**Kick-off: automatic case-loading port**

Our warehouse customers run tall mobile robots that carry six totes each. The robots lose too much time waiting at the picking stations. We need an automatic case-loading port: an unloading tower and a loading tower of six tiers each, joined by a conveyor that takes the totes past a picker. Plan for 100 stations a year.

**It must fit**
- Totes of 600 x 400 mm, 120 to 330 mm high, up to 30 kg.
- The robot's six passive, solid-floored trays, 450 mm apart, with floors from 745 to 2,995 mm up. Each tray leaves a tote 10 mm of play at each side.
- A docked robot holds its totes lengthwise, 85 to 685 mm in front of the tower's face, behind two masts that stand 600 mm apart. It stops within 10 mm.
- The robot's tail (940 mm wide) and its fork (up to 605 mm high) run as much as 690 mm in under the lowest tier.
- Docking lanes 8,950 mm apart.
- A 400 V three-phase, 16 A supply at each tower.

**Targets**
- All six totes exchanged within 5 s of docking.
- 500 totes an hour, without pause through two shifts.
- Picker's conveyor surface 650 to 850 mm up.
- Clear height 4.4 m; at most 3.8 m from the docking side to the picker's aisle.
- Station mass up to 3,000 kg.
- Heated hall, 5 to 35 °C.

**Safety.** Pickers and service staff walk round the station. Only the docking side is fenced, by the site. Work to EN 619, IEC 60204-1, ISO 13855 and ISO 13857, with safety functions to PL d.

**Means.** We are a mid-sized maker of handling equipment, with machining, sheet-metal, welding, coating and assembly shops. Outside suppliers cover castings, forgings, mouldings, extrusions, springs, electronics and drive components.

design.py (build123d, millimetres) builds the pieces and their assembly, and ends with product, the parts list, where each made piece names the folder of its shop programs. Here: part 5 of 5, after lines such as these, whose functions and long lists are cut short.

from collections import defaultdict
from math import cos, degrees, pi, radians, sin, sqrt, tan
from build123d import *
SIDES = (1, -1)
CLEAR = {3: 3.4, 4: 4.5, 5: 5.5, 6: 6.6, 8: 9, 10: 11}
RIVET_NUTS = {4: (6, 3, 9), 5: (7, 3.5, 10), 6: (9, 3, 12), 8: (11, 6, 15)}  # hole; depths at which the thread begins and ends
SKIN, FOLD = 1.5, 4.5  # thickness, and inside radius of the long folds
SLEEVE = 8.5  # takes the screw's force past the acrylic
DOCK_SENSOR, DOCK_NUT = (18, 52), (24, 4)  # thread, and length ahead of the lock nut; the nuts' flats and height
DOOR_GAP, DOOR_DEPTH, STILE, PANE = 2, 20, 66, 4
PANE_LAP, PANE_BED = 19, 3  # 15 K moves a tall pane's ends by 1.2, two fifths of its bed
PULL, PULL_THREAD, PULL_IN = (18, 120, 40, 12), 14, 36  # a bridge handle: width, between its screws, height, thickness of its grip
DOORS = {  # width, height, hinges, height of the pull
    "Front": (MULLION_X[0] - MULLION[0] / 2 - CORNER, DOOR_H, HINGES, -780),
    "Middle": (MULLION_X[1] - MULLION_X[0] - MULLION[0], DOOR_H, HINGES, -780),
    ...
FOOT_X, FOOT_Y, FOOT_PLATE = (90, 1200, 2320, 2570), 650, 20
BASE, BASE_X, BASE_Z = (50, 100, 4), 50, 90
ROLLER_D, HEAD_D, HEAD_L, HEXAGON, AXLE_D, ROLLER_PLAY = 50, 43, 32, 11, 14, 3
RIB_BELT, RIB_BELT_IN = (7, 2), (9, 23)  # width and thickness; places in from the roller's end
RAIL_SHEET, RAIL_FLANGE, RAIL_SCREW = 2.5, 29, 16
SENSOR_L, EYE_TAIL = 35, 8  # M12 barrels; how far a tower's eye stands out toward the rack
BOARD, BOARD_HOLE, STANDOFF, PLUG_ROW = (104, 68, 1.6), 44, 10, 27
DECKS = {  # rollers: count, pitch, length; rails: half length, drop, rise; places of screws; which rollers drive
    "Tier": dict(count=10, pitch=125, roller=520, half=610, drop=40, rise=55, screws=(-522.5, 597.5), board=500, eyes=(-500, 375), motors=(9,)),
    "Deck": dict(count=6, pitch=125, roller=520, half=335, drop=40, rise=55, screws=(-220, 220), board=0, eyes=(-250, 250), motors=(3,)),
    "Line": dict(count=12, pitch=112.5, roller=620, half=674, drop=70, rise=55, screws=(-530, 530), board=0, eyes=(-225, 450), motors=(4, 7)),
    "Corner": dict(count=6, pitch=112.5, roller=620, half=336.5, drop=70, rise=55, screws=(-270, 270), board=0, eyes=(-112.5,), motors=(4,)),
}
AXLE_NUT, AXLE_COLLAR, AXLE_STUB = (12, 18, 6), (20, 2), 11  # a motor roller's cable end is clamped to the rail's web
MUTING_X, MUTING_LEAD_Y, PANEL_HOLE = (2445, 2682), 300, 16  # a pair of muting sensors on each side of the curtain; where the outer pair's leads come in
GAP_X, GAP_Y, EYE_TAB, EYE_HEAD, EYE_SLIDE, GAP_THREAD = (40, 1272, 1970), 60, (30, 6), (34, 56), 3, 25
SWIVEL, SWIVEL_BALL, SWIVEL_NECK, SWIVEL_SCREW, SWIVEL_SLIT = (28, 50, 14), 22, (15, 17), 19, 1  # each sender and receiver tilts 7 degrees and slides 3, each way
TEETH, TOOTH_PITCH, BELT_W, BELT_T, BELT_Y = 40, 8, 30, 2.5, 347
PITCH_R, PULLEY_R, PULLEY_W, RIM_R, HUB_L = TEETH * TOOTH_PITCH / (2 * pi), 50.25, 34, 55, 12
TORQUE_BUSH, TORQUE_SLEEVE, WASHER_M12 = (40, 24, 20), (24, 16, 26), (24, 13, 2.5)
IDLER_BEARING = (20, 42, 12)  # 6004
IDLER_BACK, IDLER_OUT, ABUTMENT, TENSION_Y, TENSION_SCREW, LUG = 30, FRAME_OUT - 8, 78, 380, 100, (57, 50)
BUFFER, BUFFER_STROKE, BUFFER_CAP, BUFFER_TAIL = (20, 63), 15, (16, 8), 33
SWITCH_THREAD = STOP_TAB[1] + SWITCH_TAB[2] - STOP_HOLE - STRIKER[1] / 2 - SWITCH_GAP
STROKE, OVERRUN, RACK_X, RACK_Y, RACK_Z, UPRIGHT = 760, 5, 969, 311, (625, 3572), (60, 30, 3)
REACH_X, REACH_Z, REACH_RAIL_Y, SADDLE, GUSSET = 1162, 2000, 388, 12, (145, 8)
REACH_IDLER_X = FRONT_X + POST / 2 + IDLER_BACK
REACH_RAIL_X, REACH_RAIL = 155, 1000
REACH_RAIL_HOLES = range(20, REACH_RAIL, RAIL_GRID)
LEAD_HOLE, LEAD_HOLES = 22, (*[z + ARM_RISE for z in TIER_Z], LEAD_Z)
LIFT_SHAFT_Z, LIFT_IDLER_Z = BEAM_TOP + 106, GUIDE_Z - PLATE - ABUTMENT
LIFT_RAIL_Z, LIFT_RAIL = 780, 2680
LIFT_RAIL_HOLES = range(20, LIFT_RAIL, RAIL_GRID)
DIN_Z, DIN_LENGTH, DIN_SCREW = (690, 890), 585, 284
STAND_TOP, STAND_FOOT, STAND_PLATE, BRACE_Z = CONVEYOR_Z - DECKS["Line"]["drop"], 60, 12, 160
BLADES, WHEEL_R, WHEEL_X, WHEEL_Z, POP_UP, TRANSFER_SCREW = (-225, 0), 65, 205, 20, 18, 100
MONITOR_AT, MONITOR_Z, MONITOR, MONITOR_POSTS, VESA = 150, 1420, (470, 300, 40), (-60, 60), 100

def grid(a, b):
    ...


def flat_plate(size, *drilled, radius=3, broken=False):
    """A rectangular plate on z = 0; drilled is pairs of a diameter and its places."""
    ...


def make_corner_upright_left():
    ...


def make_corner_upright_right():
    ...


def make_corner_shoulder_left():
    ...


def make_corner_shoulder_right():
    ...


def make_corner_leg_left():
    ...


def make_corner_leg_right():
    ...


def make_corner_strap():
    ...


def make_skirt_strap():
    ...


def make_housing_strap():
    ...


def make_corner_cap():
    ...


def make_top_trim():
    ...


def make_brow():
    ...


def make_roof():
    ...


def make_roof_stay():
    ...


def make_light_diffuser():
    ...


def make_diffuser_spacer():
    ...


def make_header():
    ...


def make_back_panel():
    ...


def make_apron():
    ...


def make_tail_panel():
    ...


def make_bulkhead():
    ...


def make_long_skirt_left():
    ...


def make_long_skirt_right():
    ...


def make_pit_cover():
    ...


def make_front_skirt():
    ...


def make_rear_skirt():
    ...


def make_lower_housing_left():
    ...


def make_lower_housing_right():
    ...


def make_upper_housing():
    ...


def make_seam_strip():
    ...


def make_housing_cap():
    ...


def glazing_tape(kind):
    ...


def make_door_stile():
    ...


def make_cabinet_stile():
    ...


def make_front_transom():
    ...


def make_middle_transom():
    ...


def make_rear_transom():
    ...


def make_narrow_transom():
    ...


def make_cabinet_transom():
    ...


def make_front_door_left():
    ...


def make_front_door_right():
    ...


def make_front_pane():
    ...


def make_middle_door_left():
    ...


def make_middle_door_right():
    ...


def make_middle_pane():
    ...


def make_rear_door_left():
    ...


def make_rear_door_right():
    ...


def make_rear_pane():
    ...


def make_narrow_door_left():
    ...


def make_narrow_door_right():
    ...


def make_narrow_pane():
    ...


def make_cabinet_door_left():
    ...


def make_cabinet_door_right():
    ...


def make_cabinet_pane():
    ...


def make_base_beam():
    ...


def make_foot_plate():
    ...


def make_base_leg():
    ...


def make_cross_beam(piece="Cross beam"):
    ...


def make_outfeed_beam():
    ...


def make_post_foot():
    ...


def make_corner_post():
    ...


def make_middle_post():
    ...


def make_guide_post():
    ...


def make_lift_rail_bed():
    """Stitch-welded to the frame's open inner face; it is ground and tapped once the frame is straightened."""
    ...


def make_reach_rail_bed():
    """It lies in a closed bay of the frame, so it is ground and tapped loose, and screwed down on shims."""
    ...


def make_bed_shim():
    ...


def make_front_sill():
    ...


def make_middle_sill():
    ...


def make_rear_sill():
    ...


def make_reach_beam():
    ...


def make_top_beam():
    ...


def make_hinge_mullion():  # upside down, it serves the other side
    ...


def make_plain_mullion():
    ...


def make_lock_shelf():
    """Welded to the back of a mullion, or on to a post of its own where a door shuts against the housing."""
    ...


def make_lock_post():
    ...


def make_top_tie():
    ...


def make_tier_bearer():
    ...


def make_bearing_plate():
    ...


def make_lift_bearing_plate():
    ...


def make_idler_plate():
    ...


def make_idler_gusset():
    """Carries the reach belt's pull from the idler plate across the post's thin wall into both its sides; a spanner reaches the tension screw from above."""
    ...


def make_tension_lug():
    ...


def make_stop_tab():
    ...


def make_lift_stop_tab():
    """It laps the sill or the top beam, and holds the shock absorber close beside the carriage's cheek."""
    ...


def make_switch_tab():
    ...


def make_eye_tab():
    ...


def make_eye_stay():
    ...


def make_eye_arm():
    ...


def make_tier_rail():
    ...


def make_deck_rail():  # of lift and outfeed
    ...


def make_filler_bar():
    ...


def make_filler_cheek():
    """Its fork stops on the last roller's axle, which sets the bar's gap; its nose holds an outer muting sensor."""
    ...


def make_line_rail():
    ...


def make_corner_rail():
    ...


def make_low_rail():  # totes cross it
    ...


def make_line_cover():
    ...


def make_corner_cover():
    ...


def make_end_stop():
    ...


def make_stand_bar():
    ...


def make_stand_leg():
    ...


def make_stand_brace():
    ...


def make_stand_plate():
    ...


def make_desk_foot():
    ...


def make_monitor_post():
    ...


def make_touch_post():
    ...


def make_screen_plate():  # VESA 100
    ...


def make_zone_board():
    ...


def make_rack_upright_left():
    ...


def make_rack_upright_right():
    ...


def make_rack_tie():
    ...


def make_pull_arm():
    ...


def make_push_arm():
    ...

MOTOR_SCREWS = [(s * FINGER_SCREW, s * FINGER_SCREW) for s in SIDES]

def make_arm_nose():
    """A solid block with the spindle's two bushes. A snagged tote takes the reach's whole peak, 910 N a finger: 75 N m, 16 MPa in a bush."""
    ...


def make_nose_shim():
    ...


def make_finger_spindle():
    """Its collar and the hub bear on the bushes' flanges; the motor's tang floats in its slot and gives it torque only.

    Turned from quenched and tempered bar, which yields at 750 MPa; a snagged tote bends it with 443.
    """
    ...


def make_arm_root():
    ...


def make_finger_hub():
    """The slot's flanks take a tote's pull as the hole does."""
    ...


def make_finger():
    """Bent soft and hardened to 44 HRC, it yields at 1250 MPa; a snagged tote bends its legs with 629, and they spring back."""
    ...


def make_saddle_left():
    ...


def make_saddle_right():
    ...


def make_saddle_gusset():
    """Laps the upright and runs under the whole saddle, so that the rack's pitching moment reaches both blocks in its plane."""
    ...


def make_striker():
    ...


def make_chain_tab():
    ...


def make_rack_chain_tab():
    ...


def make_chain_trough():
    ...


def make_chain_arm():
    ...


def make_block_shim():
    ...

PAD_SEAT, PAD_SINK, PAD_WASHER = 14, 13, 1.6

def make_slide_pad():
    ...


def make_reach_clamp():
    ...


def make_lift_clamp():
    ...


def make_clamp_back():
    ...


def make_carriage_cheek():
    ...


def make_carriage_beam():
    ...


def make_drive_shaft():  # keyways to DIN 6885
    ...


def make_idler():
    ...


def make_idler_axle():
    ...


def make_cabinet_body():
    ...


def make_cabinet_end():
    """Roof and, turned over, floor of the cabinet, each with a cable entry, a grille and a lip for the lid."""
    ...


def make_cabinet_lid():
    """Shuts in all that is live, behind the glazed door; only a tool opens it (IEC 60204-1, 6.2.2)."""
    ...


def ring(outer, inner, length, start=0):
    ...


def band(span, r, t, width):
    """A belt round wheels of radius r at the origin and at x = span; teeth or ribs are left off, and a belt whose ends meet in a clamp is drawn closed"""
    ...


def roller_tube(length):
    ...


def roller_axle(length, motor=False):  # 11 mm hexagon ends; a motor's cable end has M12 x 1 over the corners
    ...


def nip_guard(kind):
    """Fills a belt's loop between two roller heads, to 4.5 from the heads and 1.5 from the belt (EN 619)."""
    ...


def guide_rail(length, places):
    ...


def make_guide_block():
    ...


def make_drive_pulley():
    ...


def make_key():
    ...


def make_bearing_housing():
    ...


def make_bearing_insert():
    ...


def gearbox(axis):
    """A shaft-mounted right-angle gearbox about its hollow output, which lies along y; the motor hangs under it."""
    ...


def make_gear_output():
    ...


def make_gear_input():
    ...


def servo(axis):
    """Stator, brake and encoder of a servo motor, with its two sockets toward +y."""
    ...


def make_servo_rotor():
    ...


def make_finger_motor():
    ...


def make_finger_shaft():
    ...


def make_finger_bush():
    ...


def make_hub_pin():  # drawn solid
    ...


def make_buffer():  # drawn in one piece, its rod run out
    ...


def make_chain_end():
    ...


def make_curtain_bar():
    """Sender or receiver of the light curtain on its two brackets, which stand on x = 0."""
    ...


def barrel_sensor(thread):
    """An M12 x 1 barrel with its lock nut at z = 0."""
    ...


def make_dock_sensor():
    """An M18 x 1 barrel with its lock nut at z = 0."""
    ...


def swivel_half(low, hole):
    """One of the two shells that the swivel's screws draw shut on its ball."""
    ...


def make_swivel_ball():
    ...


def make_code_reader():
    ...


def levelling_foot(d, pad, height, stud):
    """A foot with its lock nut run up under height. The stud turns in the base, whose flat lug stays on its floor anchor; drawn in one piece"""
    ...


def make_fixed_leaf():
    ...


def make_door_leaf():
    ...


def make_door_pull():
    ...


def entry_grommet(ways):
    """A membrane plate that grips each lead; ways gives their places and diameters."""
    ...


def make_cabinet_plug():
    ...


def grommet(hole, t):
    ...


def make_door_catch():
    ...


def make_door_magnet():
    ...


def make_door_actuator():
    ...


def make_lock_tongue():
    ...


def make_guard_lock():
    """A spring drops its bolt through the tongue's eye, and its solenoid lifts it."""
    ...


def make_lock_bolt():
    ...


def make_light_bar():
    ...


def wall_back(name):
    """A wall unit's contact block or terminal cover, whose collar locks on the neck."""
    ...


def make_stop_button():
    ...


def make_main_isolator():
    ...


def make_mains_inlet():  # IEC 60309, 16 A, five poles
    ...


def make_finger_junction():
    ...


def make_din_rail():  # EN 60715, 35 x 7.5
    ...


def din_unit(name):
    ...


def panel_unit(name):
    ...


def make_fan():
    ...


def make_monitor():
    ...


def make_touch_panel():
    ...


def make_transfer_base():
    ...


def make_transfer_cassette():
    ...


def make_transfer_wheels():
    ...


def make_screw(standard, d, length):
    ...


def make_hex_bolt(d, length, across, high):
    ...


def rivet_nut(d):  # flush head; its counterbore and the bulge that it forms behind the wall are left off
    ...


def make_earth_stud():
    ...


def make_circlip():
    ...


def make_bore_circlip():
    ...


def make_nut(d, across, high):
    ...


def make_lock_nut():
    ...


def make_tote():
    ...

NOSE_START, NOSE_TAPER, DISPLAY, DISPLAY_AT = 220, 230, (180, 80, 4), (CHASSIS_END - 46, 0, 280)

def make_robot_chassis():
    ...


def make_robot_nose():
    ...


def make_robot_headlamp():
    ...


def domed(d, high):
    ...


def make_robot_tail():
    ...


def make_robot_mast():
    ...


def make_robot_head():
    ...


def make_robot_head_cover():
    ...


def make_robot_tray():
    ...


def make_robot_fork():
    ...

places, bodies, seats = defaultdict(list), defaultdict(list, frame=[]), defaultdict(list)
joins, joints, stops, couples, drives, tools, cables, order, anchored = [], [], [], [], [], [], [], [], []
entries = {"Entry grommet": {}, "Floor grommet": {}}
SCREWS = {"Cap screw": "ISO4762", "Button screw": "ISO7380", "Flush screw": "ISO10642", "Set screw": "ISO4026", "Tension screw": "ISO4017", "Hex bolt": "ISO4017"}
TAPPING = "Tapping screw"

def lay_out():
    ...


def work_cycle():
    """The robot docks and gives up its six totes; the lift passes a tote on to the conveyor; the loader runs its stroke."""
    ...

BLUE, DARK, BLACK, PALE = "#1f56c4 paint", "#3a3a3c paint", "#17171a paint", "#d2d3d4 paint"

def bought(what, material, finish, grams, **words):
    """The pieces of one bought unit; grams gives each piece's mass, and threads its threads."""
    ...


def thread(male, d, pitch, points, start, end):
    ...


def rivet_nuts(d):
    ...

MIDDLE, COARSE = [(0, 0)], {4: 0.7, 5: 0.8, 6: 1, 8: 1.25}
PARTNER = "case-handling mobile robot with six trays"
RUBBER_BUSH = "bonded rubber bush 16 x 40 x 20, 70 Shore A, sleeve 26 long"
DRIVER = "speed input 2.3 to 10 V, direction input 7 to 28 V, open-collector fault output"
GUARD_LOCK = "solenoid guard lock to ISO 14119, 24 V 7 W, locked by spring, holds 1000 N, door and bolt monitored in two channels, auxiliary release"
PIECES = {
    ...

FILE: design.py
    **bought(RUBBER_BUSH, "steel", "zinc steel", {"Torque sleeve": 50}),
    **bought("planetary gear motor 32 mm, brushless 24 V 15 W, 51:1, shaft 8 with two flats, battery-free multi-turn absolute encoder and RS-485 controller inside", "steel", "black paint", {"Finger motor": 330, "Finger shaft": 20},
             threads={"Finger motor": thread(False, 3, 0.5, MOTOR_SCREWS, 0, -6)}),
    **bought("pop-up belt transfer 48 V with drivers: 50 W lift motor with brake, 24 V raise input, PNP up and down switches; 50 W belt motor, " + DRIVER, "steel", "zinc steel",
             {"Transfer base": 7000, "Transfer cassette": 5000, "Transfer wheels": 700, "Transfer belt": 70}),
    **bought("hydraulic shock absorber M20 x 1.5, stroke 15, 80 J, with end stop and lock nut", "steel", "blackened steel", {"Buffer": 150},
             threads={"Buffer": thread(True, BUFFER[0], 1.5, MIDDLE, 0, -BUFFER_TAIL)}),
    **bought("LED through-beam sender M12 x 1, 24 V, range 10 m, cone of 4 degrees", "brass", "chrome", {"Gap sender": 25}, threads={"Gap sender": thread(True, 12, 1, MIDDLE, 0, -GAP_THREAD)}),
    **bought("through-beam photo-eye M12 x 1, 24 V, range 10 m, with signal lamp", "brass", "chrome", {"Gap receiver": 25}, threads={"Gap receiver": thread(True, 12, 1, MIDDLE, 0, -GAP_THREAD)}),
    **bought("ball swivel mount for M12 sensors, with M5 inserts", "PBT-GF30", "black plastic", {"Swivel seat": 10, "Swivel ball": 5, "Swivel cap": 13},
             threads={"Swivel ball": thread(False, 12, 1, MIDDLE, SWIVEL_NECK[1], 2),
                      "Swivel cap": thread(False, 5, COARSE[5], [(0, s * SWIVEL_SCREW) for s in SIDES], (SWIVEL[2] + SWIVEL_SLIT) / 2, SWIVEL[2])}),
    **bought("safety light curtain sender 24 V, type 4, resolution 30, field 420, with brackets", "aluminium", "yellow paint", {"Curtain sender": 450}),
    **bought("safety light curtain receiver 24 V, type 4, resolution 30, field 420, with brackets", "aluminium", "yellow paint", {"Curtain receiver": 450}),
    **bought("inductive switch M12 x 1, 24 V, 8 mm range", "brass", "chrome", {"Limit switch": 30}, threads={"Limit switch": thread(True, 12, 1, MIDDLE, 0, -SWITCH_THREAD)}),
    **bought("diffuse photo-eye M12 x 1, 24 V, range to 600", "brass", "chrome", {"Photo-eye": 25}, threads={"Photo-eye": thread(True, 12, 1, MIDDLE, 0, EYE_TAIL - SENSOR_L)}),
    **bought("diffuse photo-eye M12 x 1, 24 V, range to 300", "brass", "chrome", {"Flush photo-eye": 25}, threads={"Flush photo-eye": thread(True, 12, 1, MIDDLE, 0, -RAIL_SHEET)}),
    **bought("laser distance sensor M18 x 1, time of flight, class 1, 24 V, range 1000 on 4% black, repeats to 3, window output", "brass", "chrome", {"Dock sensor": 70},
             threads={"Dock sensor": thread(True, DOCK_SENSOR[0], 1, MIDDLE, 0, -DOCK_SENSOR[1])}),
    **bought("sensor lock nut M18 x 1, 24 across flats, 4 high", "brass", "chrome", {"Dock sensor nut": 8}, threads={"Dock sensor nut": thread(False, DOCK_SENSOR[0], 1, MIDDLE, 0, DOCK_NUT[1])}),
    **bought("muting photo-eye M12 x 1, 24 V, background suppressed beyond 80, for a tested safety input", "brass", "chrome", {"Muting sensor": 25},
             threads={"Muting sensor": thread(True, 12, 1, MIDDLE, 0, EYE_TAIL - SENSOR_L)}),
    **bought("code reader 24 V with M12 x 1 stem", "aluminium", "black plastic", {"Code reader": 90}, threads={"Code reader": thread(True, 12, 1, MIDDLE, 0, -20)}),
    **bought("bolt-down swivel levelling foot M20 with lock nut and lug for an M12 anchor", "steel", "blackened steel", {"Tower foot": 920}, threads={"Tower foot": thread(True, 20, 2.5, MIDDLE, BASE_Z - FOOT_PLATE, BASE_Z - FOOT_PLATE + 40)}),
    **bought("bolt-down swivel levelling foot M12 with lock nut and lug for an M10 anchor", "steel", "zinc steel", {"Stand foot": 280}, threads={"Stand foot": thread(True, 12, 1.75, MIDDLE, STAND_FOOT, STAND_FOOT + 30)}),
    **bought("surface hinge 44 x 50, counterbored for M5, opens 190 degrees", "zinc", "black paint", {"Fixed leaf": 45, "Door leaf": 38}),
    **bought("bridge handle, 120 between its M5 inserts, 40 high", "PA6-GF30", "black plastic", {"Door pull": 50},
             threads={"Door pull": thread(False, 5, COARSE[5], [(s * PULL[1] / 2, 0) for s in SIDES], 0, PULL_THREAD)}),
    **bought(GUARD_LOCK, "PA6-GF30", "yellow plastic", {"Guard lock": 380}),
    **bought(GUARD_LOCK, "steel", "steel", {"Lock bolt": 20}),
    **bought("coded tongue for the guard lock", "steel", "zinc steel", {"Lock tongue": 55}),
    **bought("magnetic door catch 60 N with coded two-channel safety switch, 24 V", "PA6", "yellow plastic", {"Door catch": 60}),
    **bought("coded actuator with strike plate, for the door catch", "PA6", "yellow plastic", {"Door actuator": 20}),
    **bought("magnetic door catch 20 N", "PA6", "black plastic", {"Door magnet": 40}),
    **bought("LED light bar 24 V 10 W, 820 long", "aluminium", "white plastic", {"Light bar": 420}),
    **bought("emergency stop button 22 mm, two break contacts", "PA6", "red plastic", {"Stop button": 35, "Stop button back": 45}),
    **bought("main isolator switch 400 V 25 A, three poles", "PA6", "red plastic", {"Main isolator": 70, "Main isolator back": 130}),
    **bought("appliance inlet IEC 60309, 400 V 16 A, five poles", "PA6", "red plastic", {"Mains inlet": 90, "Mains inlet back": 90}),
    **bought("bus junction box with RS-485 repeater, twelve keyed and fused M8 sockets, 24 V 20 A", "PA6", "black plastic", {"Finger junction": 380}),
    **bought("membrane cable entry grommet IP54 for a 514 x 56 slot, ways to 10", "rubber EPDM", "black rubber", {"Entry grommet": 170}),
    **bought("membrane cable entry grommet IP54 for a 514 x 56 slot, ways to 7", "rubber EPDM", "black rubber", {"Floor grommet": 170}),
    **bought("blind grommet for a 44 hole in a 2 wall", "rubber EPDM", "black rubber", {"Cabinet plug": 5}),
    **bought("grommet for a 22 hole in a 3 wall", "rubber EPDM", "black rubber", {"Lead grommet": 2}),
    **bought("grommet for a 16 hole in a 1.5 wall", "rubber EPDM", "black rubber", {"Panel grommet": 1}),
    **bought("roof fan 120 with hood, 24 V 4 W", "PBT-GF30", "black plastic", {"Fan": 240}),
    **bought(f"top-hat rail EN 60715, 35 x 7.5 x {DIN_LENGTH}", "steel", "zinc steel", {"DIN rail": 200}),
    **bought("servo drive 400 V 1.5 kW, 5.4 A, 14 A peak, safe torque off and safe standstill signal", "aluminium", "dark grey plastic", {"Lift drive": 1800}),
    **bought("servo drive 400 V 750 W, 3.5 A, 8.5 A peak, safe torque off and safe standstill signal", "aluminium", "dark grey plastic", {"Reach drive": 1300}),
    **bought("braking resistor 100 ohm 300 W with thermal switch", "aluminium", "aluminium", {"Braking resistor": 650}),
    **bought("brake chopper for a 48 V bus, switches at 53 V, 15 A peak, with its resistor for 50 W", "aluminium", "aluminium", {"Brake chopper": 400}),
    **bought("mains filter 400 V 16 A", "steel", "zinc steel", {"Mains filter": 900}),
    **bought("programmable controller 24 V with Ethernet", "PC-ABS V0", "grey plastic", {"Controller": 520}),
    **bought("safety controller 24 V, PL e, 20 safe inputs, four-sensor muting, guard-lock outputs, safety over Ethernet", "PC-ABS V0", "yellow plastic", {"Safety controller": 300}),
    **bought("Ethernet switch 24 V, eight ports with power over Ethernet", "PC-ABS V0", "grey plastic", {"Network switch": 220}),
    **bought("gateway 24 V, Ethernet to eight isolated RS-485 lines with bias and termination", "PC-ABS V0", "grey plastic", {"Bus gateway": 300}),
    **bought("terminal blocks, 32 ways on three levels, with fuse and earth terminals", "PA6 V0", "grey plastic", {"Terminal row": 420}),
    **bought("power supply 400 V to 48 V 20 A, 30 A for 5 s, 95% efficient, for parallel use", "aluminium", "aluminium", {"Roller supply": 2400}),
    **bought("power supply 400 V to 24 V 15 A", "aluminium", "aluminium", {"Logic supply": 1100}),
    **bought("power supply 400 V to 24 V 20 A, 30 A for 4 s", "aluminium", "aluminium", {"Finger supply": 900}),
    **bought("contactor 400 V 18 A, 24 V coil", "PA6 V0", "light grey plastic", {"Contactor": 480}),
    **bought("circuit breaker 400 V C16, three poles", "PA6 V0", "light grey plastic", {"Breaker": 360}),
    **bought("monitor 21.5 inch, powered over Ethernet, VESA 100", "ABS", "black plastic", {"Monitor": 3800}, threads={"Monitor": thread(False, 4, 0.7, grid(VESA / 2, VESA / 2), 0, 10)}),
    **bought("touch panel 7 inch, powered over Ethernet, with stop button, VESA 100", "ABS", "#3c3c5a plastic", {"Touch panel": 900}, threads={"Touch panel": thread(False, 4, 0.7, grid(VESA / 2, VESA / 2), 0, 10)}),
    **bought("circlip DIN 471 20 x 1.2", "spring steel", "blackened steel", {"Circlip": 2}),
    **bought("internal circlip DIN 472 42 x 1.75", "spring steel", "blackened steel", {"Bore circlip": 6}),
    **bought("coiled spring pin ISO 8750, 4 x 24", "spring steel", "blackened steel", {"Hub pin": 1.5}),
    **bought("flanged sintered bronze bush 12 x 15 x 12, flange 18 x 1.5", "sintered bronze", "brass", {"Finger bush": 6}),
    **bought("compression limiter for M6, 3 long", "steel", "zinc steel", {"Diffuser sleeve": 0.6}),
    **bought("earth weld stud M6 with ring lug and lock nut", "steel", "zinc steel", {"Earth stud": 15}),
    **{name: piece for d in RIVET_NUTS for name, piece in rivet_nuts(d).items()},
    "Lock nut M6": {"bought": "ISO7040 M6"},
    "Lock nut M8": {"bought": "ISO4032 M8"},
    "Washer M12": {"bought": "ISO7089 M12"},
    "Bearing inner ring": {"bought": "BEARING 6004"},
    "Bearing outer ring": {"bought": "BEARING 6004"},
    "Standoff": {"bought": "STANDOFF M3x10"},
    "Washer M6": {"bought": "ISO7089 M6"},
    "Washer M10": {"bought": "ISO7089 M10"},
    "Sensor nut": {"bought": "ISO4035 M12x1"},
    "Axle nut": {"bought": "ISO4035 M12x1"},
    **{f"{kind} glazing tape": {"bought": f"acrylic foam glazing tape 19 x 3, {2 * (w + h - 4 * STILE + 2 * PANE_LAP):g} long", "material": "foam", "finish": "black rubber"} for kind, (w, h, *_) in DOORS.items()},
    TAPPING: {"bought": "TAPPING 4.2x9.5", "finish": "blackened steel"},
    **bought("stacking tote 600 x 400 x 270", "PP", "#9a9a9c plastic", {"Tote": 2600}, prop=True),
    **bought(PARTNER, "steel", BLUE, {"Robot chassis": 190000, "Robot fork": 60000}, prop=True),
    **bought(PARTNER, "steel", DARK, {"Robot nose": 80000, "Robot tail": 25000, "Robot head": 9000}, prop=True),
    **bought(PARTNER, "aluminium", "#eeeeef paint", {"Robot mast": 85000}, prop=True),
    **bought(PARTNER, "aluminium", "#bfbfc1 paint", {"Robot tray": 5000, "Robot head cover": 1000}, prop=True),
    **bought(PARTNER, "PC", "#a3202c plastic", {"Robot beacon": 90, "Robot button": 35}, prop=True),
    **bought(PARTNER, "PC", "white plastic", {"Robot headlamp": 150}, prop=True),
    **bought(PARTNER, "PC", "#b4dca0 plastic", {"Robot side lamp": 20}, prop=True),
    **bought(PARTNER, "PC", "#35508c plastic", {"Robot display": 70}, prop=True),
}


def copies(piece, part):
    return [place * part for place in places[piece]]


if __name__ == "__main__":
    lay_out()
    assembly = Compound(children=[
        *copies("Corner upright left", make_corner_upright_left()),  # Corner upright left
        *copies("Corner upright right", make_corner_upright_right()),  # Corner upright right
        *copies("Corner shoulder left", make_corner_shoulder_left()),  # Corner shoulder left
        *copies("Corner shoulder right", make_corner_shoulder_right()),  # Corner shoulder right
        *copies("Corner leg left", make_corner_leg_left()),  # Corner leg left
        *copies("Corner leg right", make_corner_leg_right()),  # Corner leg right
        *copies("Top trim", make_top_trim()),  # Top trim
        *copies("Corner strap", make_corner_strap()),  # Corner strap
        *copies("Corner cap", make_corner_cap()),  # Corner cap
        *copies("Brow", make_brow()),  # Brow
        *copies("Roof", make_roof()),  # Roof
        *copies("Header", make_header()),  # Header
        *copies("Back panel", make_back_panel()),  # Back panel
        *copies("Apron", make_apron()),  # Apron
        *copies("Tail panel", make_tail_panel()),  # Tail panel
        *copies("Front skirt", make_front_skirt()),  # Front skirt
        *copies("Rear skirt", make_rear_skirt()),  # Rear skirt
        *copies("Skirt strap", make_skirt_strap()),  # Skirt strap
        *copies("Upper housing", make_upper_housing()),  # Upper housing
        *copies("Housing cap", make_housing_cap()),  # Housing cap
        *copies("Long skirt left", make_long_skirt_left()),  # Long skirt left
        *copies("Long skirt right", make_long_skirt_right()),  # Long skirt right
        *copies("Lower housing left", make_lower_housing_left()),  # Lower housing left
        *copies("Lower housing right", make_lower_housing_right()),  # Lower housing right
        *copies("Front door left", make_front_door_left()),  # Front door left
        *copies("Front door right", make_front_door_right()),  # Front door right
        *copies("Middle door left", make_middle_door_left()),  # Middle door left
        *copies("Middle door right", make_middle_door_right()),  # Middle door right
        *copies("Rear door left", make_rear_door_left()),  # Rear door left
        *copies("Rear door right", make_rear_door_right()),  # Rear door right
        *copies("Narrow door left", make_narrow_door_left()),  # Narrow door left
        *copies("Narrow door right", make_narrow_door_right()),  # Narrow door right
        *copies("Cabinet door left", make_cabinet_door_left()),  # Cabinet door left
        *copies("Cabinet door right", make_cabinet_door_right()),  # Cabinet door right
        *copies("Front pane", make_front_pane()),  # Front pane
        *copies("Middle pane", make_middle_pane()),  # Middle pane
        *copies("Rear pane", make_rear_pane()),  # Rear pane
        *copies("Narrow pane", make_narrow_pane()),  # Narrow pane
        *copies("Cabinet pane", make_cabinet_pane()),  # Cabinet pane
        *copies("Light diffuser", make_light_diffuser()),  # Light diffuser
        *copies("Bulkhead", make_bulkhead()),  # Bulkhead
        *copies("Roof stay", make_roof_stay()),  # Roof stay
        *copies("Tier bearer", make_tier_bearer()),  # Tier bearer
        *copies("Tier rail", make_tier_rail()),  # Tier rail
        *copies("Deck rail", make_deck_rail()),  # Deck rail
        *copies("Pull arm", make_pull_arm()),  # Pull arm
        *copies("Push arm", make_push_arm()),  # Push arm
        *copies("Tension lug", make_tension_lug()),  # Tension lug
        *copies("Idler gusset", make_idler_gusset()),  # Idler gusset
        *copies("Base beam", make_base_beam()),  # Base beam
        *copies("Foot plate", make_foot_plate()),  # Foot plate
        *copies("Base leg", make_base_leg()),  # Base leg
        *copies("Cross beam", make_cross_beam()),  # Cross beam
        *copies("Outfeed beam", make_outfeed_beam()),  # Outfeed beam
        *copies("Post foot", make_post_foot()),  # Post foot
        *copies("Corner post", make_corner_post()),  # Corner post
        *copies("Middle post", make_middle_post()),  # Middle post
        *copies("Guide post", make_guide_post()),  # Guide post
        *copies("Front sill", make_front_sill()),  # Front sill
        *copies("Middle sill", make_middle_sill()),  # Middle sill
        *copies("Rear sill", make_rear_sill()),  # Rear sill
        *copies("Reach beam", make_reach_beam()),  # Reach beam
        *copies("Top beam", make_top_beam()),  # Top beam
        *copies("Top tie", make_top_tie()),  # Top tie
        *copies("Bearing plate", make_bearing_plate()),  # Bearing plate
        *copies("Lift bearing plate", make_lift_bearing_plate()),  # Lift bearing plate
        *copies("Idler plate", make_idler_plate()),  # Idler plate
        *copies("Stop tab", make_stop_tab()),  # Stop tab
        *copies("Chain arm", make_chain_arm()),  # Chain arm
        *copies("Chain tab", make_chain_tab()),  # Chain tab
        *copies("Rack upright left", make_rack_upright_left()),  # Rack upright left
        *copies("Rack upright right", make_rack_upright_right()),  # Rack upright right
        *copies("Saddle left", make_saddle_left()),  # Saddle left
        *copies("Saddle right", make_saddle_right()),  # Saddle right
        *copies("Arm root", make_arm_root()),  # Arm root
        *copies("Rack tie", make_rack_tie()),  # Rack tie
        *copies("Striker", make_striker()),  # Striker
        *copies("Clamp back", make_clamp_back()),  # Clamp back
        *copies("Carriage cheek", make_carriage_cheek()),  # Carriage cheek
        *copies("Carriage beam", make_carriage_beam()),  # Carriage beam
        *copies("Hinge mullion", make_hinge_mullion()),  # Hinge mullion
        *copies("Plain mullion", make_plain_mullion()),  # Plain mullion
        *copies("Lock shelf", make_lock_shelf()),  # Lock shelf
        *copies("Lock post", make_lock_post()),  # Lock post
        *copies("Filler bar", make_filler_bar()),  # Filler bar
        *copies("Filler cheek", make_filler_cheek()),  # Filler cheek
        *copies("Line rail", make_line_rail()),  # Line rail
        *copies("Corner rail", make_corner_rail()),  # Corner rail
        *copies("Low rail", make_low_rail()),  # Low rail
        *copies("Cabinet body", make_cabinet_body()),  # Cabinet body
        *copies("Cabinet end", make_cabinet_end()),  # Cabinet end
        *copies("Stand bar", make_stand_bar()),  # Stand bar
        *copies("Stand leg", make_stand_leg()),  # Stand leg
        *copies("Stand brace", make_stand_brace()),  # Stand brace
        *copies("Stand plate", make_stand_plate()),  # Stand plate
        *copies("Desk foot", make_desk_foot()),  # Desk foot
        *copies("Monitor post", make_monitor_post()),  # Monitor post
        *copies("Touch post", make_touch_post()),  # Touch post
        *copies("Screen plate", make_screen_plate()),  # Screen plate
        *copies("End stop", make_end_stop()),  # End stop
        *copies("Pit cover", make_pit_cover()),  # Pit cover
        *copies("Seam strip", make_seam_strip()),  # Seam strip
        *copies("Housing strap", make_housing_strap()),  # Housing strap
        *copies("Chain trough", make_chain_trough()),  # Chain trough
        *copies("Door stile", make_door_stile()),  # Door stile
        *copies("Cabinet stile", make_cabinet_stile()),  # Cabinet stile
        *copies("Front transom", make_front_transom()),  # Front transom
        *copies("Middle transom", make_middle_transom()),  # Middle transom
        *copies("Rear transom", make_rear_transom()),  # Rear transom
        *copies("Narrow transom", make_narrow_transom()),  # Narrow transom
        *copies("Cabinet transom", make_cabinet_transom()),  # Cabinet transom
        *copies("Lift rail bed", make_lift_rail_bed()),  # Lift rail bed
        *copies("Reach rail bed", make_reach_rail_bed()),  # Reach rail bed
        *copies("Lift stop tab", make_lift_stop_tab()),  # Lift stop tab
        *copies("Switch tab", make_switch_tab()),  # Switch tab
        *copies("Eye tab", make_eye_tab()),  # Eye tab
        *copies("Eye stay", make_eye_stay()),  # Eye stay
        *copies("Eye arm", make_eye_arm()),  # Eye arm
        *copies("Saddle gusset", make_saddle_gusset()),  # Saddle gusset
        *copies("Rack chain tab", make_rack_chain_tab()),  # Rack chain tab
        *copies("Line cover", make_line_cover()),  # Line cover
        *copies("Corner cover", make_corner_cover()),  # Corner cover
        *copies("Cabinet lid", make_cabinet_lid()),  # Cabinet lid
        *copies("Finger spindle", make_finger_spindle()),  # Finger spindle
        *copies("Block shim", make_block_shim()),  # Block shim
        *copies("Bed shim", make_bed_shim()),  # Bed shim
        *copies("Nose shim", make_nose_shim()),  # Nose shim
        *copies("Drive shaft", make_drive_shaft()),  # Drive shaft
        *copies("Idler axle", make_idler_axle()),  # Idler axle
        *copies("Idler", make_idler()),  # Idler
        *copies("Reach clamp", make_reach_clamp()),  # Reach clamp
        *copies("Lift clamp", make_lift_clamp()),  # Lift clamp
        *copies("Finger hub", make_finger_hub()),  # Finger hub
        *copies("Arm nose", make_arm_nose()),  # Arm nose
        *copies("Diffuser spacer", make_diffuser_spacer()),  # Diffuser spacer
        *copies("Finger", make_finger()),  # Finger
        *copies("Slide pad", make_slide_pad()),  # Slide pad
        *copies("Zone board", make_zone_board()),  # Zone board
        *copies("Tower roller axle", roller_axle(DECKS["Tier"]["roller"])),  # Tower roller axle
        *copies("Tower roller tube", roller_tube(DECKS["Tier"]["roller"])),  # Tower roller tube
        *copies("Tower motor axle", roller_axle(DECKS["Tier"]["roller"], motor=True)),  # Tower motor axle
        *copies("Tower motor tube", roller_tube(DECKS["Tier"]["roller"])),  # Tower motor tube
        *copies("Conveyor roller axle", roller_axle(DECKS["Line"]["roller"])),  # Conveyor roller axle
        *copies("Conveyor roller tube", roller_tube(DECKS["Line"]["roller"])),  # Conveyor roller tube
        *copies("Conveyor motor axle", roller_axle(DECKS["Line"]["roller"], motor=True)),  # Conveyor motor axle
        *copies("Conveyor motor tube", roller_tube(DECKS["Line"]["roller"])),  # Conveyor motor tube
        *copies("Tower roller belt", band(DECKS["Tier"]["pitch"], HEAD_D / 2, RIB_BELT[1], RIB_BELT[0])),  # Tower roller belt
        *copies("Conveyor roller belt", band(DECKS["Line"]["pitch"], HEAD_D / 2, RIB_BELT[1], RIB_BELT[0])),  # Conveyor roller belt
        *copies("Reach belt", band(REACH_X - REACH_IDLER_X, PULLEY_R, BELT_T, BELT_W)),  # Reach belt
        *copies("Lift belt", band(LIFT_SHAFT_Z - LIFT_IDLER_Z, PULLEY_R, BELT_T, BELT_W)),  # Lift belt
        *copies("Drive pulley", make_drive_pulley()),  # Drive pulley
        *copies("Key", make_key()),  # Key
        *copies("Bearing housing", make_bearing_housing()),  # Bearing housing
        *copies("Bearing insert", make_bearing_insert()),  # Bearing insert
        *copies("Reach rail", guide_rail(REACH_RAIL, REACH_RAIL_HOLES)),  # Reach rail
        *copies("Lift rail", guide_rail(LIFT_RAIL, LIFT_RAIL_HOLES)),  # Lift rail
        *copies("Guide block", make_guide_block()),  # Guide block
        *copies("Reach gearbox", gearbox("Reach")),  # Reach gearbox
        *copies("Reach motor", servo("Reach")),  # Reach motor
        *copies("Reach gear output", make_gear_output()),  # Reach gear output
        *copies("Reach gear input", make_gear_input()),  # Reach gear input
        *copies("Reach rotor", make_servo_rotor()),  # Reach rotor
        *copies("Lift gearbox", gearbox("Lift")),  # Lift gearbox
        *copies("Lift motor", servo("Lift")),  # Lift motor
        *copies("Lift gear output", make_gear_output()),  # Lift gear output
        *copies("Lift gear input", make_gear_input()),  # Lift gear input
        *copies("Lift rotor", make_servo_rotor()),  # Lift rotor
        *copies("Torque bush", ring(*TORQUE_BUSH)),  # Torque bush
        *copies("Torque sleeve", ring(*TORQUE_SLEEVE)),  # Torque sleeve
        *copies("Finger motor", make_finger_motor()),  # Finger motor
        *copies("Finger shaft", make_finger_shaft()),  # Finger shaft
        *copies("Transfer base", make_transfer_base()),  # Transfer base
        *copies("Transfer cassette", make_transfer_cassette()),  # Transfer cassette
        *copies("Transfer wheels", make_transfer_wheels()),  # Transfer wheels

        *copies("Transfer belt", band(2 * WHEEL_X, WHEEL_R, 2, 20)),  # Transfer belt
        *copies("Buffer", make_buffer()),  # Buffer
        *copies("Limit switch", barrel_sensor(SWITCH_THREAD)),  # Limit switch
        *copies("Gap sender", barrel_sensor(GAP_THREAD)),  # Gap sender
        *copies("Gap receiver", barrel_sensor(GAP_THREAD)),  # Gap receiver
        *copies("Swivel seat", swivel_half(0, CLEAR[5])),  # Swivel seat
        *copies("Swivel ball", make_swivel_ball()),  # Swivel ball
        *copies("Swivel cap", swivel_half((SWIVEL[2] + SWIVEL_SLIT) / 2, 5)),  # Swivel cap
        *copies("Curtain sender", make_curtain_bar()),  # Curtain sender
        *copies("Curtain receiver", make_curtain_bar()),  # Curtain receiver
        *copies("Lift chain end", make_chain_end()),  # Lift chain end
        *copies("Rack chain end", make_chain_end()),  # Rack chain end
        *copies("Nip guard", nip_guard("Line")),  # Nip guard
        *copies("Tower nip guard", nip_guard("Deck")),  # Tower nip guard
        *copies("Photo-eye", barrel_sensor(SENSOR_L - EYE_TAIL)),  # Photo-eye
        *copies("Flush photo-eye", barrel_sensor(RAIL_SHEET)),  # Flush photo-eye
        *copies("Muting sensor", barrel_sensor(SENSOR_L - EYE_TAIL)),  # Muting sensor
        *copies("Dock sensor", make_dock_sensor()),  # Dock sensor
        *copies("Dock sensor nut", make_nut(DOCK_SENSOR[0], *DOCK_NUT)),  # Dock sensor nut
        *copies("Code reader", make_code_reader()),  # Code reader
        *copies("Tower foot", levelling_foot(20, 80, BASE_Z - FOOT_PLATE, 40)),  # Tower foot
        *copies("Stand foot", levelling_foot(12, 60, STAND_FOOT, 30)),  # Stand foot
        *copies("Fixed leaf", make_fixed_leaf()),  # Fixed leaf
        *copies("Door leaf", make_door_leaf()),  # Door leaf
        *copies("Door pull", make_door_pull()),  # Door pull
        *copies("Door catch", make_door_catch()),  # Door catch
        *copies("Door actuator", make_door_actuator()),  # Door actuator
        *copies("Door magnet", make_door_magnet()),  # Door magnet
        *copies("Guard lock", make_guard_lock()),  # Guard lock
        *copies("Lock bolt", make_lock_bolt()),  # Lock bolt
        *copies("Lock tongue", make_lock_tongue()),  # Lock tongue
        *copies("Front glazing tape", glazing_tape("Front")),  # Front glazing tape
        *copies("Middle glazing tape", glazing_tape("Middle")),  # Middle glazing tape
        *copies("Rear glazing tape", glazing_tape("Rear")),  # Rear glazing tape
        *copies("Narrow glazing tape", glazing_tape("Narrow")),  # Narrow glazing tape
        *copies("Cabinet glazing tape", glazing_tape("Cabinet")),  # Cabinet glazing tape
        *copies("Light bar", make_light_bar()),  # Light bar
        *copies("Stop button", make_stop_button()),  # Stop button
        *copies("Stop button back", wall_back("Stop button")),  # Stop button back
        *copies("Main isolator", make_main_isolator()),  # Main isolator
        *copies("Main isolator back", wall_back("Main isolator")),  # Main isolator back
        *copies("Mains inlet", make_mains_inlet()),  # Mains inlet
        *copies("Mains inlet back", wall_back("Mains inlet")),  # Mains inlet back
        *copies("Finger junction", make_finger_junction()),  # Finger junction
        *copies("Entry grommet", entry_grommet(entries["Entry grommet"])),  # Entry grommet
        *copies("Floor grommet", entry_grommet(entries["Floor grommet"])),  # Floor grommet
        *copies("Cabinet plug", make_cabinet_plug()),  # Cabinet plug
        *copies("Lead grommet", grommet(LEAD_HOLE, UPRIGHT[2])),  # Lead grommet
        *copies("Panel grommet", grommet(PANEL_HOLE, SKIN)),  # Panel grommet
        *copies("Fan", make_fan()),  # Fan
        *copies("DIN rail", make_din_rail()),  # DIN rail
        *copies("Lift drive", panel_unit("Lift drive")),  # Lift drive
        *copies("Reach drive", panel_unit("Reach drive")),  # Reach drive
        *copies("Braking resistor", panel_unit("Braking resistor")),  # Braking resistor
        *copies("Brake chopper", panel_unit("Brake chopper")),  # Brake chopper
        *copies("Mains filter", panel_unit("Mains filter")),  # Mains filter
        *copies("Controller", din_unit("Controller")),  # Controller
        *copies("Safety controller", din_unit("Safety controller")),  # Safety controller
        *copies("Network switch", din_unit("Network switch")),  # Network switch
        *copies("Terminal row", din_unit("Terminal row")),  # Terminal row
        *copies("Roller supply", din_unit("Roller supply")),  # Roller supply
        *copies("Logic supply", din_unit("Logic supply")),  # Logic supply
        *copies("Finger supply", din_unit("Finger supply")),  # Finger supply
        *copies("Bus gateway", din_unit("Bus gateway")),  # Bus gateway
        *copies("Contactor", din_unit("Contactor")),  # Contactor
        *copies("Breaker", din_unit("Breaker")),  # Breaker
        *copies("Monitor", make_monitor()),  # Monitor
        *copies("Touch panel", make_touch_panel()),  # Touch panel
        *copies("Circlip", make_circlip()),  # Circlip
        *copies("Bore circlip", make_bore_circlip()),  # Bore circlip
        *copies("Finger bush", make_finger_bush()),  # Finger bush
        *copies("Hub pin", make_hub_pin()),  # Hub pin
        *copies("Diffuser sleeve", ring(SLEEVE, 6.4, 3)),  # Diffuser sleeve
        *copies("Earth stud", make_earth_stud()),  # Earth stud
        *copies("Rivet nut M4", rivet_nut(4)),  # Rivet nut M4
        *copies("Rivet nut M5", rivet_nut(5)),  # Rivet nut M5
        *copies("Rivet nut M6", rivet_nut(6)),  # Rivet nut M6
        *copies("Rivet nut M8", rivet_nut(8)),  # Rivet nut M8
        *copies("Lock nut M6", make_lock_nut()),  # Lock nut M6
        *copies("Lock nut M8", make_nut(8, 13, 6.8)),  # Lock nut M8
        *copies("Washer M12", ring(*WASHER_M12)),  # Washer M12
        *copies("Bearing inner ring", ring(27, IDLER_BEARING[0], IDLER_BEARING[2])),  # Bearing inner ring
        *copies("Bearing outer ring", ring(IDLER_BEARING[1], 27.1, IDLER_BEARING[2])),  # Bearing outer ring
        *copies("Standoff", ring(4.2, 3, STANDOFF)),  # Standoff
        *copies("Washer M6", ring(12, 6.4, PAD_WASHER)),  # Washer M6
        *copies("Washer M10", ring(20, 10.5, 2)),  # Washer M10
        *copies("Sensor nut", make_nut(12, 18, 6)),  # Sensor nut
        *copies("Axle nut", make_nut(*AXLE_NUT)),  # Axle nut
        *copies("Tapping screw", make_screw("TAPPING", 4.2, 9.5)),  # Tapping screw
        *copies("Tote", make_tote()),  # Tote
        *copies("Robot chassis", make_robot_chassis()),  # Robot chassis
        *copies("Robot fork", make_robot_fork()),  # Robot fork
        *copies("Robot nose", make_robot_nose()),  # Robot nose
        *copies("Robot tail", make_robot_tail()),  # Robot tail
        *copies("Robot mast", make_robot_mast()),  # Robot mast
        *copies("Robot tray", make_robot_tray()),  # Robot tray
        *copies("Robot head", make_robot_head()),  # Robot head
        *copies("Robot head cover", make_robot_head_cover()),  # Robot head cover
        *copies("Robot beacon", domed(70, 24)),  # Robot beacon
        *copies("Robot button", domed(40, 24)),  # Robot button
        *copies("Robot headlamp", make_robot_headlamp()),  # Robot headlamp
        *copies("Robot side lamp", flat_plate((130, 30, 4), radius=12)),  # Robot side lamp
        *copies("Robot display", flat_plate(DISPLAY)),  # Robot display
        *copies("Button screw M3x6", make_screw("ISO7380", 3, 6)),  # Button screw M3x6
        *copies("Button screw M5x12", make_screw("ISO7380", 5, 12)),  # Button screw M5x12
        *copies("Button screw M5x16", make_screw("ISO7380", 5, 16)),  # Button screw M5x16
        *copies("Button screw M5x20", make_screw("ISO7380", 5, 20)),  # Button screw M5x20
        *copies("Button screw M6x16", make_screw("ISO7380", 6, 16)),  # Button screw M6x16
        *copies("Button screw M6x40", make_screw("ISO7380", 6, 40)),  # Button screw M6x40
        *copies("Cap screw M3x35", make_screw("ISO4762", 3, 35)),  # Cap screw M3x35
        *copies("Cap screw M4x10", make_screw("ISO4762", 4, 10)),  # Cap screw M4x10
        *copies("Cap screw M4x35", make_screw("ISO4762", 4, 35)),  # Cap screw M4x35
        *copies("Cap screw M5x12", make_screw("ISO4762", 5, 12)),  # Cap screw M5x12
        *copies("Cap screw M5x16", make_screw("ISO4762", 5, 16)),  # Cap screw M5x16
        *copies("Cap screw M5x25", make_screw("ISO4762", 5, 25)),  # Cap screw M5x25
        *copies("Cap screw M6x14", make_screw("ISO4762", 6, 14)),  # Cap screw M6x14
        *copies("Cap screw M6x16", make_screw("ISO4762", 6, 16)),  # Cap screw M6x16
        *copies("Cap screw M6x20", make_screw("ISO4762", 6, 20)),  # Cap screw M6x20
        *copies("Cap screw M6x25", make_screw("ISO4762", 6, 25)),  # Cap screw M6x25
        *copies("Cap screw M6x30", make_screw("ISO4762", 6, 30)),  # Cap screw M6x30
        *copies("Cap screw M8x25", make_screw("ISO4762", 8, 25)),  # Cap screw M8x25
        *copies("Cap screw M12x30", make_screw("ISO4762", 12, 30)),  # Cap screw M12x30
        *copies("Cap screw M12x40", make_screw("ISO4762", 12, 40)),  # Cap screw M12x40
        *copies("Flush screw M6x20", make_screw("ISO10642", 6, 20)),  # Flush screw M6x20
        *copies("Hex bolt M10x25", make_hex_bolt(10, 25, 16, 6.4)),  # Hex bolt M10x25
        *copies("Set screw M6x6", make_screw("ISO4026", 6, 6)),  # Set screw M6x6
        *copies("Set screw M6x10", make_screw("ISO4026", 6, 10)),  # Set screw M6x10
        *copies("Tension screw M8x100", make_hex_bolt(8, TENSION_SCREW, 13, 5.3)),  # Tension screw M8x100
    ])
    screws = {name: {"bought": f"{standard} {name.split()[-1]}"} for kind, standard in SCREWS.items() for name in places if name.startswith(kind)}
    product = {
        "name": "Automatic case-loading port",
        "yearly": 100,
        "pieces": {**PIECES, **screws},
        "bodies": dict(bodies),
        "joins": joins,
        "joints": joints,
        "stops": stops,
        "couples": couples,
        "drives": drives,
        "tools": tools,
        # Supply rails of each tower:
        #   400 V three-phase, 8 A on a C16 breaker: inlet, isolator, breaker, filter; two contactors in series feed both servo drives, both roller supplies
        #     and the finger supply. The inlet's earth core ends on the terminal row; cabinet, base, both side frames and both parts of the housing
        #     have a stud and a green lead from there, and every door one from its frame.
        #   48 V, 40 A (two roller supplies) for 35 A of rated load, in five fused feeds: upper tiers, lower tiers, lift deck, outfeed and half the conveyor.
        #     Plugs and boards of a feed bear 20 A; three tiers take 9.3 A (18.6 A peak), seven zones and a transfer 8.8 A (17.6 A peak).
        #     A brake chopper across the supplies' output takes what braking or overrun rollers feed back, and holds the rail under 53 V.
        #   24 V, 20 A (finger supply, behind the contactors): twelve finger motors, 7.2 A (18 A peak), by 2.5 mm2 cores and the 20 A junction box.
        #   24 V, 15 A (logic supply, ahead of the contactors) for 12 A: controllers, switch and gateway 1.5, screens 2.5, the servo drives' logic
        #     and brakes 2.5, boards, sensors and light curtain 2, coils, lamps and fan 1.5, six guard locks 2.
        # Lift and reach motors with their brakes: own servo drive, orange lead. Their encoders: the same drive, green lead.
        # RS-485: the gateway is master of six isolated lines, one in each 48 V feed and one to the fingers' repeater. A line has four boards at most;
        #   a board's switches give its address and, on the last one, the termination. Only Ethernet joins the two towers.
        # Finger motors: own controllers and absolute encoders, by the lying chain, the junction box and one lead along each arm.
        #   A transfer's belts take the second motor socket; its lift takes the pop-up socket, which gives the raise signal and reads the up and down switches.
        #   Rollers feed a corner only while it reports down. Without 48 V the towers' rollers brake, and a tote slides 130 mm at most.
        # Limit switches, dock sensors, gap beams, code reader and light bars: the controller. Monitor and touch panel: the unloader's network switch.
        #   A gap beam, 200 wide at its receiver, that is broken outside a handover stops rollers and lift.
        # Stop buttons, guard locks, cabinet switch, light curtain and muting sensors (yellow leads): the safety controller, in two channels; it drops both
        #   contactors and the drives' torque-off inputs, and the brakes close. The lead between the towers' switches passes a stop on to the other tower.
        #   Belts run 88 behind the tall doors, so these stay locked until the contactors are open and both drives have reported standstill for 1 s;
        #   nothing starts until all six bolts are home. The locks' contacts are in series on the terminal row, and their solenoids on a safe output.
        #   The curtain stands 660 from the lift; ISO 13855 asks 2000 x 0.2 s + 8 x (30 - 14) = 528. The safety controller alone mutes it (IEC 62046):
        #   a handover is announced, both sensors of one pair answer within 0.2 s, then the curtain, then the other pair. Muting ends when the curtain clears,
        #   after 3 s at most; meanwhile the contactors stay in for the rollers, and lift and reach stand braked with their torque off.
        #   Any other break or sequence is a stop that is reset by hand.
        # A cabinet loses about 290 W; its fan draws 50 m3/h in at the floor grille, which with the walls keeps it 10 K above the room.
        # The docking faces are open and unguarded: they look into the robots' fenced area, whose fence belongs to the site.
        "cables": cables,
        "order": order,
        "show": work_cycle(),
        "stands": False,
        "mounted": anchored + [f"{foot}-{k + 1}" for foot in ("Tower foot", "Stand foot") for k in range(len(places[foot]))],  # their floor anchors are left off
        "spec": {"grams": 2400000, "volts": 400, "watts": 10000},
    }
